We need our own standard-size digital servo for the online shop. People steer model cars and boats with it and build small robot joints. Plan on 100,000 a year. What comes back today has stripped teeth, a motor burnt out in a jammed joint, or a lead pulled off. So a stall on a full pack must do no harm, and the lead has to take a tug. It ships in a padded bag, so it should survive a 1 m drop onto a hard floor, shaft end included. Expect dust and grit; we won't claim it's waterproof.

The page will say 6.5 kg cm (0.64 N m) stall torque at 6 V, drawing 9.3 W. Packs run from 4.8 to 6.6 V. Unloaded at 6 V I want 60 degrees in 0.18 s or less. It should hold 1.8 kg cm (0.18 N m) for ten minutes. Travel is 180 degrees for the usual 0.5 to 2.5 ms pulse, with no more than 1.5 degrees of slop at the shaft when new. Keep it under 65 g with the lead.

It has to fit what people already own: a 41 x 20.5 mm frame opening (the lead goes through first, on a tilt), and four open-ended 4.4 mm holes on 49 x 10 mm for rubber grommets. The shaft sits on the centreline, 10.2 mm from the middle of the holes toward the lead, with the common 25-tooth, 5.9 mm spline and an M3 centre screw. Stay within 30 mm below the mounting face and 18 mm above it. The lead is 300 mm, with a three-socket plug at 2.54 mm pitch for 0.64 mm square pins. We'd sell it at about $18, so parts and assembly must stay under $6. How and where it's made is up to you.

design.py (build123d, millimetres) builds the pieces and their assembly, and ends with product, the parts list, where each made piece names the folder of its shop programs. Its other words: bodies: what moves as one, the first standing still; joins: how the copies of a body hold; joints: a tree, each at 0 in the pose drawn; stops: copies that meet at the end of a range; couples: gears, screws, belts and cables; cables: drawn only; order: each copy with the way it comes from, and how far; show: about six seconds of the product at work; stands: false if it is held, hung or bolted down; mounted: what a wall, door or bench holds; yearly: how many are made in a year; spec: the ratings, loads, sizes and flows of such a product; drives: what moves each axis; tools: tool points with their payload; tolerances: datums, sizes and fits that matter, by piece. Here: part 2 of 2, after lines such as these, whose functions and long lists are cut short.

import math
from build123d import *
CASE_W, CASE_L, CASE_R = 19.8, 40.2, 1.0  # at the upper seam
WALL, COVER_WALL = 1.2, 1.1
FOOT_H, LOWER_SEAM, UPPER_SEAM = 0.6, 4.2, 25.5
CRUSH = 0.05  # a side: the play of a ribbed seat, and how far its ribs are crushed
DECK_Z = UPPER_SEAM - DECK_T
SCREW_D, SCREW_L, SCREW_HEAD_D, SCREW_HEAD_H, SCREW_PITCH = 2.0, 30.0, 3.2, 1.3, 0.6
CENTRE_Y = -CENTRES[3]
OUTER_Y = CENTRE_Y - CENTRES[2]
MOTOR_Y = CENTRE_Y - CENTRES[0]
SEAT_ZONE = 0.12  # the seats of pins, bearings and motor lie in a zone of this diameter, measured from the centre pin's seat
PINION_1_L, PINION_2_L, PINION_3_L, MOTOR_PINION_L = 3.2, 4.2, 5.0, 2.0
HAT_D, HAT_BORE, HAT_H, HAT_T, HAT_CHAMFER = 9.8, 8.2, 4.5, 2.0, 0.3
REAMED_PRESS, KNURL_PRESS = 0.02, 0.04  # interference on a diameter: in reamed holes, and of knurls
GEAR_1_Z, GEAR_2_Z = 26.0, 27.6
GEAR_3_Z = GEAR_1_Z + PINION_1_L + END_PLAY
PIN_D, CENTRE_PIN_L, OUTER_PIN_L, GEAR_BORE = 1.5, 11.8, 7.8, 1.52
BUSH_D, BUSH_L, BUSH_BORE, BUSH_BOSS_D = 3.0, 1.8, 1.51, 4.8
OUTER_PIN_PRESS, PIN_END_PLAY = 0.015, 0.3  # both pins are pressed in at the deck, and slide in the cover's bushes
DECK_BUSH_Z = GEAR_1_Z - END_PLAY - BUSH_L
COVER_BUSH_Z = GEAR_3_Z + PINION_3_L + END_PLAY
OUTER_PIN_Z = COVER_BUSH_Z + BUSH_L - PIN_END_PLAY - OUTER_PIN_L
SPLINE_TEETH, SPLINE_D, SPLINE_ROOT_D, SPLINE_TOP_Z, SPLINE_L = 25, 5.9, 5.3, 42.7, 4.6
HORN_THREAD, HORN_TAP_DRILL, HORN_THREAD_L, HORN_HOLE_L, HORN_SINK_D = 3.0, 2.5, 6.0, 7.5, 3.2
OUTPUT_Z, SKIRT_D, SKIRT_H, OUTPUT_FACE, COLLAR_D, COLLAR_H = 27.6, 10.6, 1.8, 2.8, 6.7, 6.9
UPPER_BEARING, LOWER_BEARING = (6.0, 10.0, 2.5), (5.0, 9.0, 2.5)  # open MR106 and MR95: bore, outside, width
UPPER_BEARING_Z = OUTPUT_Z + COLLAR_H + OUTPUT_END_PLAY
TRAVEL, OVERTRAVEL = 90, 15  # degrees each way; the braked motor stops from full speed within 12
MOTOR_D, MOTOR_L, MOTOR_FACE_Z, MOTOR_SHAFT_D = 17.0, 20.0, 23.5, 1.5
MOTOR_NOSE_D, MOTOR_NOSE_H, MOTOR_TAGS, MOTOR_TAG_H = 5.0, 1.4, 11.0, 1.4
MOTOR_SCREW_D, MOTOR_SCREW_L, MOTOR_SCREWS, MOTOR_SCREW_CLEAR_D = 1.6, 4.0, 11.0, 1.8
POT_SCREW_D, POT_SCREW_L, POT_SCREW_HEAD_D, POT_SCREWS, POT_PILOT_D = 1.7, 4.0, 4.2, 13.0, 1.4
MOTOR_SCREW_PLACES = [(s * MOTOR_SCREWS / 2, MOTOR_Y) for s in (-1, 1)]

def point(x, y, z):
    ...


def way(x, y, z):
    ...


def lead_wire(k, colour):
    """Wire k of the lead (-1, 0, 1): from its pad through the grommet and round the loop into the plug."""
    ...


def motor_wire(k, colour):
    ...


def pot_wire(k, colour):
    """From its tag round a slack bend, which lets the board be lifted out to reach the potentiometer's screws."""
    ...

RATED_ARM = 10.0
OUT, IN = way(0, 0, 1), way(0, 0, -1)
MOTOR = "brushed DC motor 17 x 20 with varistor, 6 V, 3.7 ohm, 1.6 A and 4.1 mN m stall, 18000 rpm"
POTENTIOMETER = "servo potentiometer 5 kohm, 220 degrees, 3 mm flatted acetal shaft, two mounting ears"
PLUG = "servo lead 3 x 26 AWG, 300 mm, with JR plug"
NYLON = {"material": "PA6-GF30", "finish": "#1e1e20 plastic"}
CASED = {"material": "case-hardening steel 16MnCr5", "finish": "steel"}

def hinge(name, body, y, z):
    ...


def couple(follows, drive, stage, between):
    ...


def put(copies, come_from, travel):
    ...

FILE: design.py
def gear_seats(centre_z, *seats):
    """The tolerances of a case half. Each seat is its place along the case, its height and its diameter; the first clocks the rest."""
    features = [{"at": [0, y, z], "d": d, "position": SEAT_ZONE} for y, z, d in seats]
    return {"datums": [[(CASE_W - COVER_WALL) / 2, CENTRE_Y, UPPER_SEAM], [0, CENTRE_Y, centre_z], features[0]["at"]], "features": features}


def self_tapping(d, length):
    return [{"male": True, "d": d, "pitch": -SCREW_PITCH, "from": [0, 0, 0], "to": [0, 0, -length]}]


product = {
    "name": "Standard digital servo, 6.5 kg cm, metal gears",
    "yearly": 100000,
    "pieces": {
        "Top cover": {"folder": "top_cover", **NYLON},
        "Middle case": {"folder": "middle_case", **NYLON},
        "Bottom cover": {"folder": "bottom_cover", **NYLON},
        "Output gear": {"folder": "output_gear", **CASED,
                        "threads": [{"male": False, "d": HORN_THREAD, "pitch": 0.5, "from": [0, 0, SPLINE_TOP_Z - OUTPUT_Z], "to": [0, 0, SPLINE_TOP_Z - OUTPUT_Z - HORN_THREAD_L]}]},
        "Wheel 1": {"folder": "wheel_1", "material": "brass C260", "finish": "brass"},
        "Wheel 2": {"folder": "wheel_2", "material": "brass C360", "finish": "brass"},
        "Wheel 3": {"folder": "wheel_3", **CASED},
        "Pinion 1": {"folder": "pinion_1", "material": "alloy steel 42CrMo4", "finish": "steel"},
        "Pinion 2": {"folder": "pinion_2", **CASED},
        "Pinion 3": {"folder": "pinion_3", **CASED},
        "Motor pinion": {"folder": "motor_pinion", "material": "alloy steel 42CrMo4", "finish": "steel"},
        "Pin bush": {"folder": "pin_bush", "material": "brass C360", "finish": "brass"},
        "Deck bush": {"folder": "deck_bush", "material": "brass C360", "finish": "brass"},
        "Control board": {"folder": "control_board", "material": "FR4", "finish": "green"},
        "Grommet": {"folder": "grommet", "material": "TPE", "finish": "black rubber"},
        "Top label": {"folder": "top_label", "material": "PET", "finish": "#d9262b plastic"},  # printed red and black
        "Side label": {"folder": "side_label", "material": "PET", "finish": "#d9262b plastic"},
        "Motor can": {"bought": MOTOR, "material": "steel", "finish": "zinc steel", "grams": 13,
                      "threads": [{"male": False, "d": MOTOR_SCREW_D, "pitch": 0.35, "from": [x, 0, 0], "to": [x, 0, -2.7]} for x, _ in MOTOR_SCREW_PLACES]},
        "Motor rotor": {"bought": MOTOR, "material": "steel", "finish": "copper", "grams": 5},
        "Potentiometer body": {"bought": POTENTIOMETER, "material": "PBT-GF30", "finish": "black plastic", "grams": 0.8},
        "Potentiometer shaft": {"bought": POTENTIOMETER, "material": "acetal (POM)", "finish": "white plastic", "grams": 0.2},
        "Upper bearing outer": {"bought": "ball bearing MR106, 6 x 10 x 2.5", "material": "bearing steel 100Cr6", "finish": "steel", "grams": 0.35},
        "Upper bearing inner": {"bought": "ball bearing MR106, 6 x 10 x 2.5", "material": "bearing steel 100Cr6", "finish": "steel", "grams": 0.2},
        "Lower bearing outer": {"bought": "ball bearing MR95, 5 x 9 x 2.5", "material": "bearing steel 100Cr6", "finish": "steel", "grams": 0.35},
        "Lower bearing inner": {"bought": "ball bearing MR95, 5 x 9 x 2.5", "material": "bearing steel 100Cr6", "finish": "steel", "grams": 0.18},
        "Centre pin": {"bought": "needle roller DIN 5402 1.5 x 11.8, hardened and ground", "material": "bearing steel 100Cr6", "finish": "steel", "grams": 0.16},
        "Outer pin": {"bought": "needle roller DIN 5402 1.5 x 7.8, hardened and ground", "material": "bearing steel 100Cr6", "finish": "steel", "grams": 0.11},
        "Motor screw": {"bought": "ISO7045 M1.6x4"},  # bought with a thread-locking patch
        "Case screw": {"bought": "thread-forming screw for plastics PB 2 x 30, small pan head, cross recess", "material": "steel", "finish": "blackened steel", "grams": 0.7,
                       "threads": self_tapping(SCREW_D, SCREW_L)},
        "Potentiometer screw": {"bought": "thread-forming screw for plastics PWB 1.7 x 4, washer head, cross recess", "material": "steel", "finish": "zinc steel", "grams": 0.14,
                                "threads": self_tapping(POT_SCREW_D, POT_SCREW_L)},
        "Plug housing": {"bought": PLUG, "material": "PBT-GF30", "finish": "black plastic", "grams": 0.3},
        "Plug contact": {"bought": PLUG, "material": "phosphor bronze", "finish": "gold", "grams": 0.07},
    },
    "bodies": {
        "case": ["Middle case-1"],
        "output": ["Output gear-1", "Upper bearing inner-1", "Lower bearing outer-1", "Potentiometer shaft-1"],  # both rings are slip fits that friction takes along
        "gear 3": ["Wheel 3-1", "Pinion 3-1"],
        "gear 2": ["Wheel 2-1", "Pinion 2-1"],
        "gear 1": ["Wheel 1-1", "Pinion 1-1"],
        "rotor": ["Motor rotor-1", "Motor pinion-1"],
    },
    "joins": [
        *[[f"Pinion {n}-1", f"Wheel {n}-1", "press"] for n in (1, 2, 3)],
        ["Motor rotor-1", "Motor pinion-1", "press"],
        ["Lower bearing inner-1", "Middle case-1", "press"],
        ["Potentiometer shaft-1", "Output gear-1", "press"],
        ["Upper bearing outer-1", "Top cover-1", "press"],
        ["Deck bush-1", "Middle case-1", "press"],
        ["Centre pin-1", "Deck bush-1", "press"],
        ["Outer pin-1", "Middle case-1", "press"],
        ["Motor can-1", "Middle case-1", "press"],
        ["Pin bush-1", "Top cover-1", "press"],
        ["Pin bush-2", "Top cover-1", "press"],
        ["Top label-1", "Top cover-1", "glue"],
        ["Side label-1", "Middle case-1", "glue"],
        ["Side label-2", "Middle case-1", "glue"],
    ],
    "joints": [
        {**hinge("output", "output", 0, UPPER_BEARING_Z), "range": [-TRAVEL - OVERTRAVEL, TRAVEL + OVERTRAVEL]},  # stop to stop; 180 degrees are commanded
        hinge("gear 3", "gear 3", CENTRE_Y, GEAR_3_Z + PINION_3_L / 2),
        hinge("gear 2", "gear 2", OUTER_Y, GEAR_2_Z + HAT_H),
        hinge("gear 1", "gear 1", CENTRE_Y, GEAR_1_Z + PINION_1_L / 2),
        hinge("rotor", "rotor", MOTOR_Y, MOTOR_FACE_Z),
    ],
    "stops": [{"joint": "output", "at": s * (TRAVEL + OVERTRAVEL), "between": ["Output gear-1", "Top cover-1"]} for s in (-1, 1)],
    "couples": [
        couple("gear 3", "output", 3, ["Pinion 3-1", "Output gear-1"]),
        couple("gear 2", "gear 3", 2, ["Pinion 2-1", "Wheel 3-1"]),
        couple("gear 1", "gear 2", 1, ["Pinion 1-1", "Wheel 2-1"]),
        couple("rotor", "gear 1", 0, ["Motor pinion-1", "Wheel 1-1"]),
    ],
    # At 6 V, with 0.18 ohm in lead and bridge, the motor stalls at 1.55 A and 3.92 mN m. With worn grease four meshes and three plain bores pass 0.68:
    # 3.92 x 274 x 0.68 = 0.73 N m, for a stall rating of 0.64.
    # Unloaded it gives 390 degrees a second, and 300 at 4.8 V. Its heat allows a third of the stall rating for good.
    "drives": [{"joint": "output", "by": ["Motor can-1", "Motor rotor-1"], "rated": 0.21, "peak": 0.73, "speed": 390, "brake": False}],
    "tools": [{"on": "Output gear-1", "at": point(RATED_ARM, 0, SPLINE_TOP_Z - SPLINE_L / 2), "payload_kg": 6.5}],  # the stall rating, 10 mm out on a horn
    # Rail V+: 4.8 to 6.6 V, 1.2 to 1.7 A at stall, from the receiver by the red and brown wires to J1. It feeds the bridge Q1 to Q4 and the regulator U2.
    # Rail 3V3: 3.3 V, 10 mA, from U2. It feeds the controller U1 and the potentiometer.
    # Motor: driven by the bridge (4 A), whose high and low sides lock each other out, through two wires from M1, the red one to the marked tag.
    # Potentiometer: read by U1's converter, through three wires from RV1. An open wiper reads 0 V, which lies beyond the stops; U1 then brakes.
    # Command: a 0.5 to 2.5 ms pulse on the orange wire, to U1. There is no holding brake, fuse or stop button; the receiver's switch cuts V+.
    # U1's program, which stores the neutral point, keeps the travel off the stops and cuts the drive when the wiper stands still at full power
    "cables": [
        lead_wire(-1, "#f08a1c plastic"), lead_wire(0, "#d01c24 plastic"), lead_wire(1, "#6e3a30 plastic"),
        motor_wire(0, "red plastic"), motor_wire(1, "black plastic"),
        pot_wire(0, "black plastic"), pot_wire(1, "white plastic"), pot_wire(2, "red plastic"),
    ],
    "order": [
        *[{"group": f"gear {n}", "steps": [{"put": [f"Wheel {n}-1"]}, put([f"Pinion {n}-1"], side, 6)]} for n, side in ((1, OUT), (2, OUT), (3, IN))],
        {"group": "motor", "steps": [{"put": ["Motor can-1", "Motor rotor-1"]}, put(["Motor pinion-1"], OUT, 5)]},
        {"group": "cover", "steps": [{"put": ["Top cover-1"]}, put(["Upper bearing outer-1", "Upper bearing inner-1"], IN, 15), put(["Pin bush-1", "Pin bush-2"], IN, 15)]},
        {"put": ["Middle case-1"]},
        put(["Deck bush-1"], OUT, 10),
        {"put": ["@gear 1"], "path": [way(0, 0, 0.3), way(22, 0, 0)]},  # over the lip and under the hood
        put(["Centre pin-1", "Outer pin-1"], OUT, 15),
        put(["Lower bearing outer-1", "Lower bearing inner-1"], OUT, 8),  # pressed by its inner ring
        put(["@motor"], IN, 28),
        put(["Motor screw-1", "Motor screw-2"], OUT, 16),
        put(["@gear 2"], OUT, 12),
        put(["Output gear-1"], OUT, 12),
        put(["@gear 3"], OUT, 16),
        put(["@cover"], OUT, 20),  # after teeth and pins get 0.3 g of synthetic lithium grease with PTFE, NLGI 1; the grease is no piece
        # The lead comes with its plug on. It is drawn through the grommet and, like the potentiometer, soldered to the board outside the case.
        # The potentiometer goes in at half its resistance while the spline is held at neutral, and its screws clamp it where its shaft has centred it.
        put(["Potentiometer body-1", "Potentiometer shaft-1"], IN, 32),
        put(["Potentiometer screw-1", "Potentiometer screw-2"], IN, 24),
        put(["Plug housing-1", "Plug contact-1", "Plug contact-2", "Plug contact-3"], [0, 0, 1], 10),
        put(["Control board-1"], IN, 10),
        put(["Grommet-1"], IN, 8),
        put(["Bottom cover-1"], IN, 10),
        put([f"Case screw-{n}" for n in (1, 2, 3, 4)], IN, 34),
        put(["Top label-1"], OUT, 8),
        put(["Side label-1"], way(1, 0, 0), 8),
        put(["Side label-2"], way(-1, 0, 0), 8),
    ],
    "show": [
        {"move": {"output": TRAVEL}, "seconds": 1.2},
        {"move": {"output": -TRAVEL}, "seconds": 2.0},
        {"move": {"output": TRAVEL / 2}, "seconds": 1.4},
        {"move": {"output": -TRAVEL / 3}, "seconds": 0.8},
        {"move": {"output": 0}, "seconds": 0.6},
    ],
    "tolerances": {
        "Middle case": gear_seats(DECK_BUSH_Z + BUSH_L / 2, (OUTER_Y, OUTER_PIN_Z + PIN_D / 2, PIN_D - OUTER_PIN_PRESS),
                                  (0, OUTPUT_Z + LOWER_BEARING[2] / 2, LOWER_BEARING[0] - 2 * CRUSH), (MOTOR_Y, DECK_Z, MOTOR_NOSE_D + 2 * CRUSH)),
        "Top cover": gear_seats(COVER_BUSH_Z + BUSH_L / 2, (OUTER_Y, COVER_BUSH_Z + BUSH_L / 2, BUSH_D - KNURL_PRESS),
                                (0, UPPER_BEARING_Z + UPPER_BEARING[2] / 2, UPPER_BEARING[1] + 2 * CRUSH)),
    },
    "stands": False,
    "mounted": ["Top cover-1"],
    "spec": {
        "grams": 55,
        "volts": 6,
        "watts": 9.3,
        "work": [{"drive": "rotor", "by": "motor", "out": "output", "travel": 2 * TRAVEL, "newtons": 640, "rated": 3.92}],
        "loads": [{"joint": "output", "newton_metres": 0.98}],  # stalled at 6.6 V, with fresh grease
        "mates": [["Output gear-1", "M3"]],
    },
}
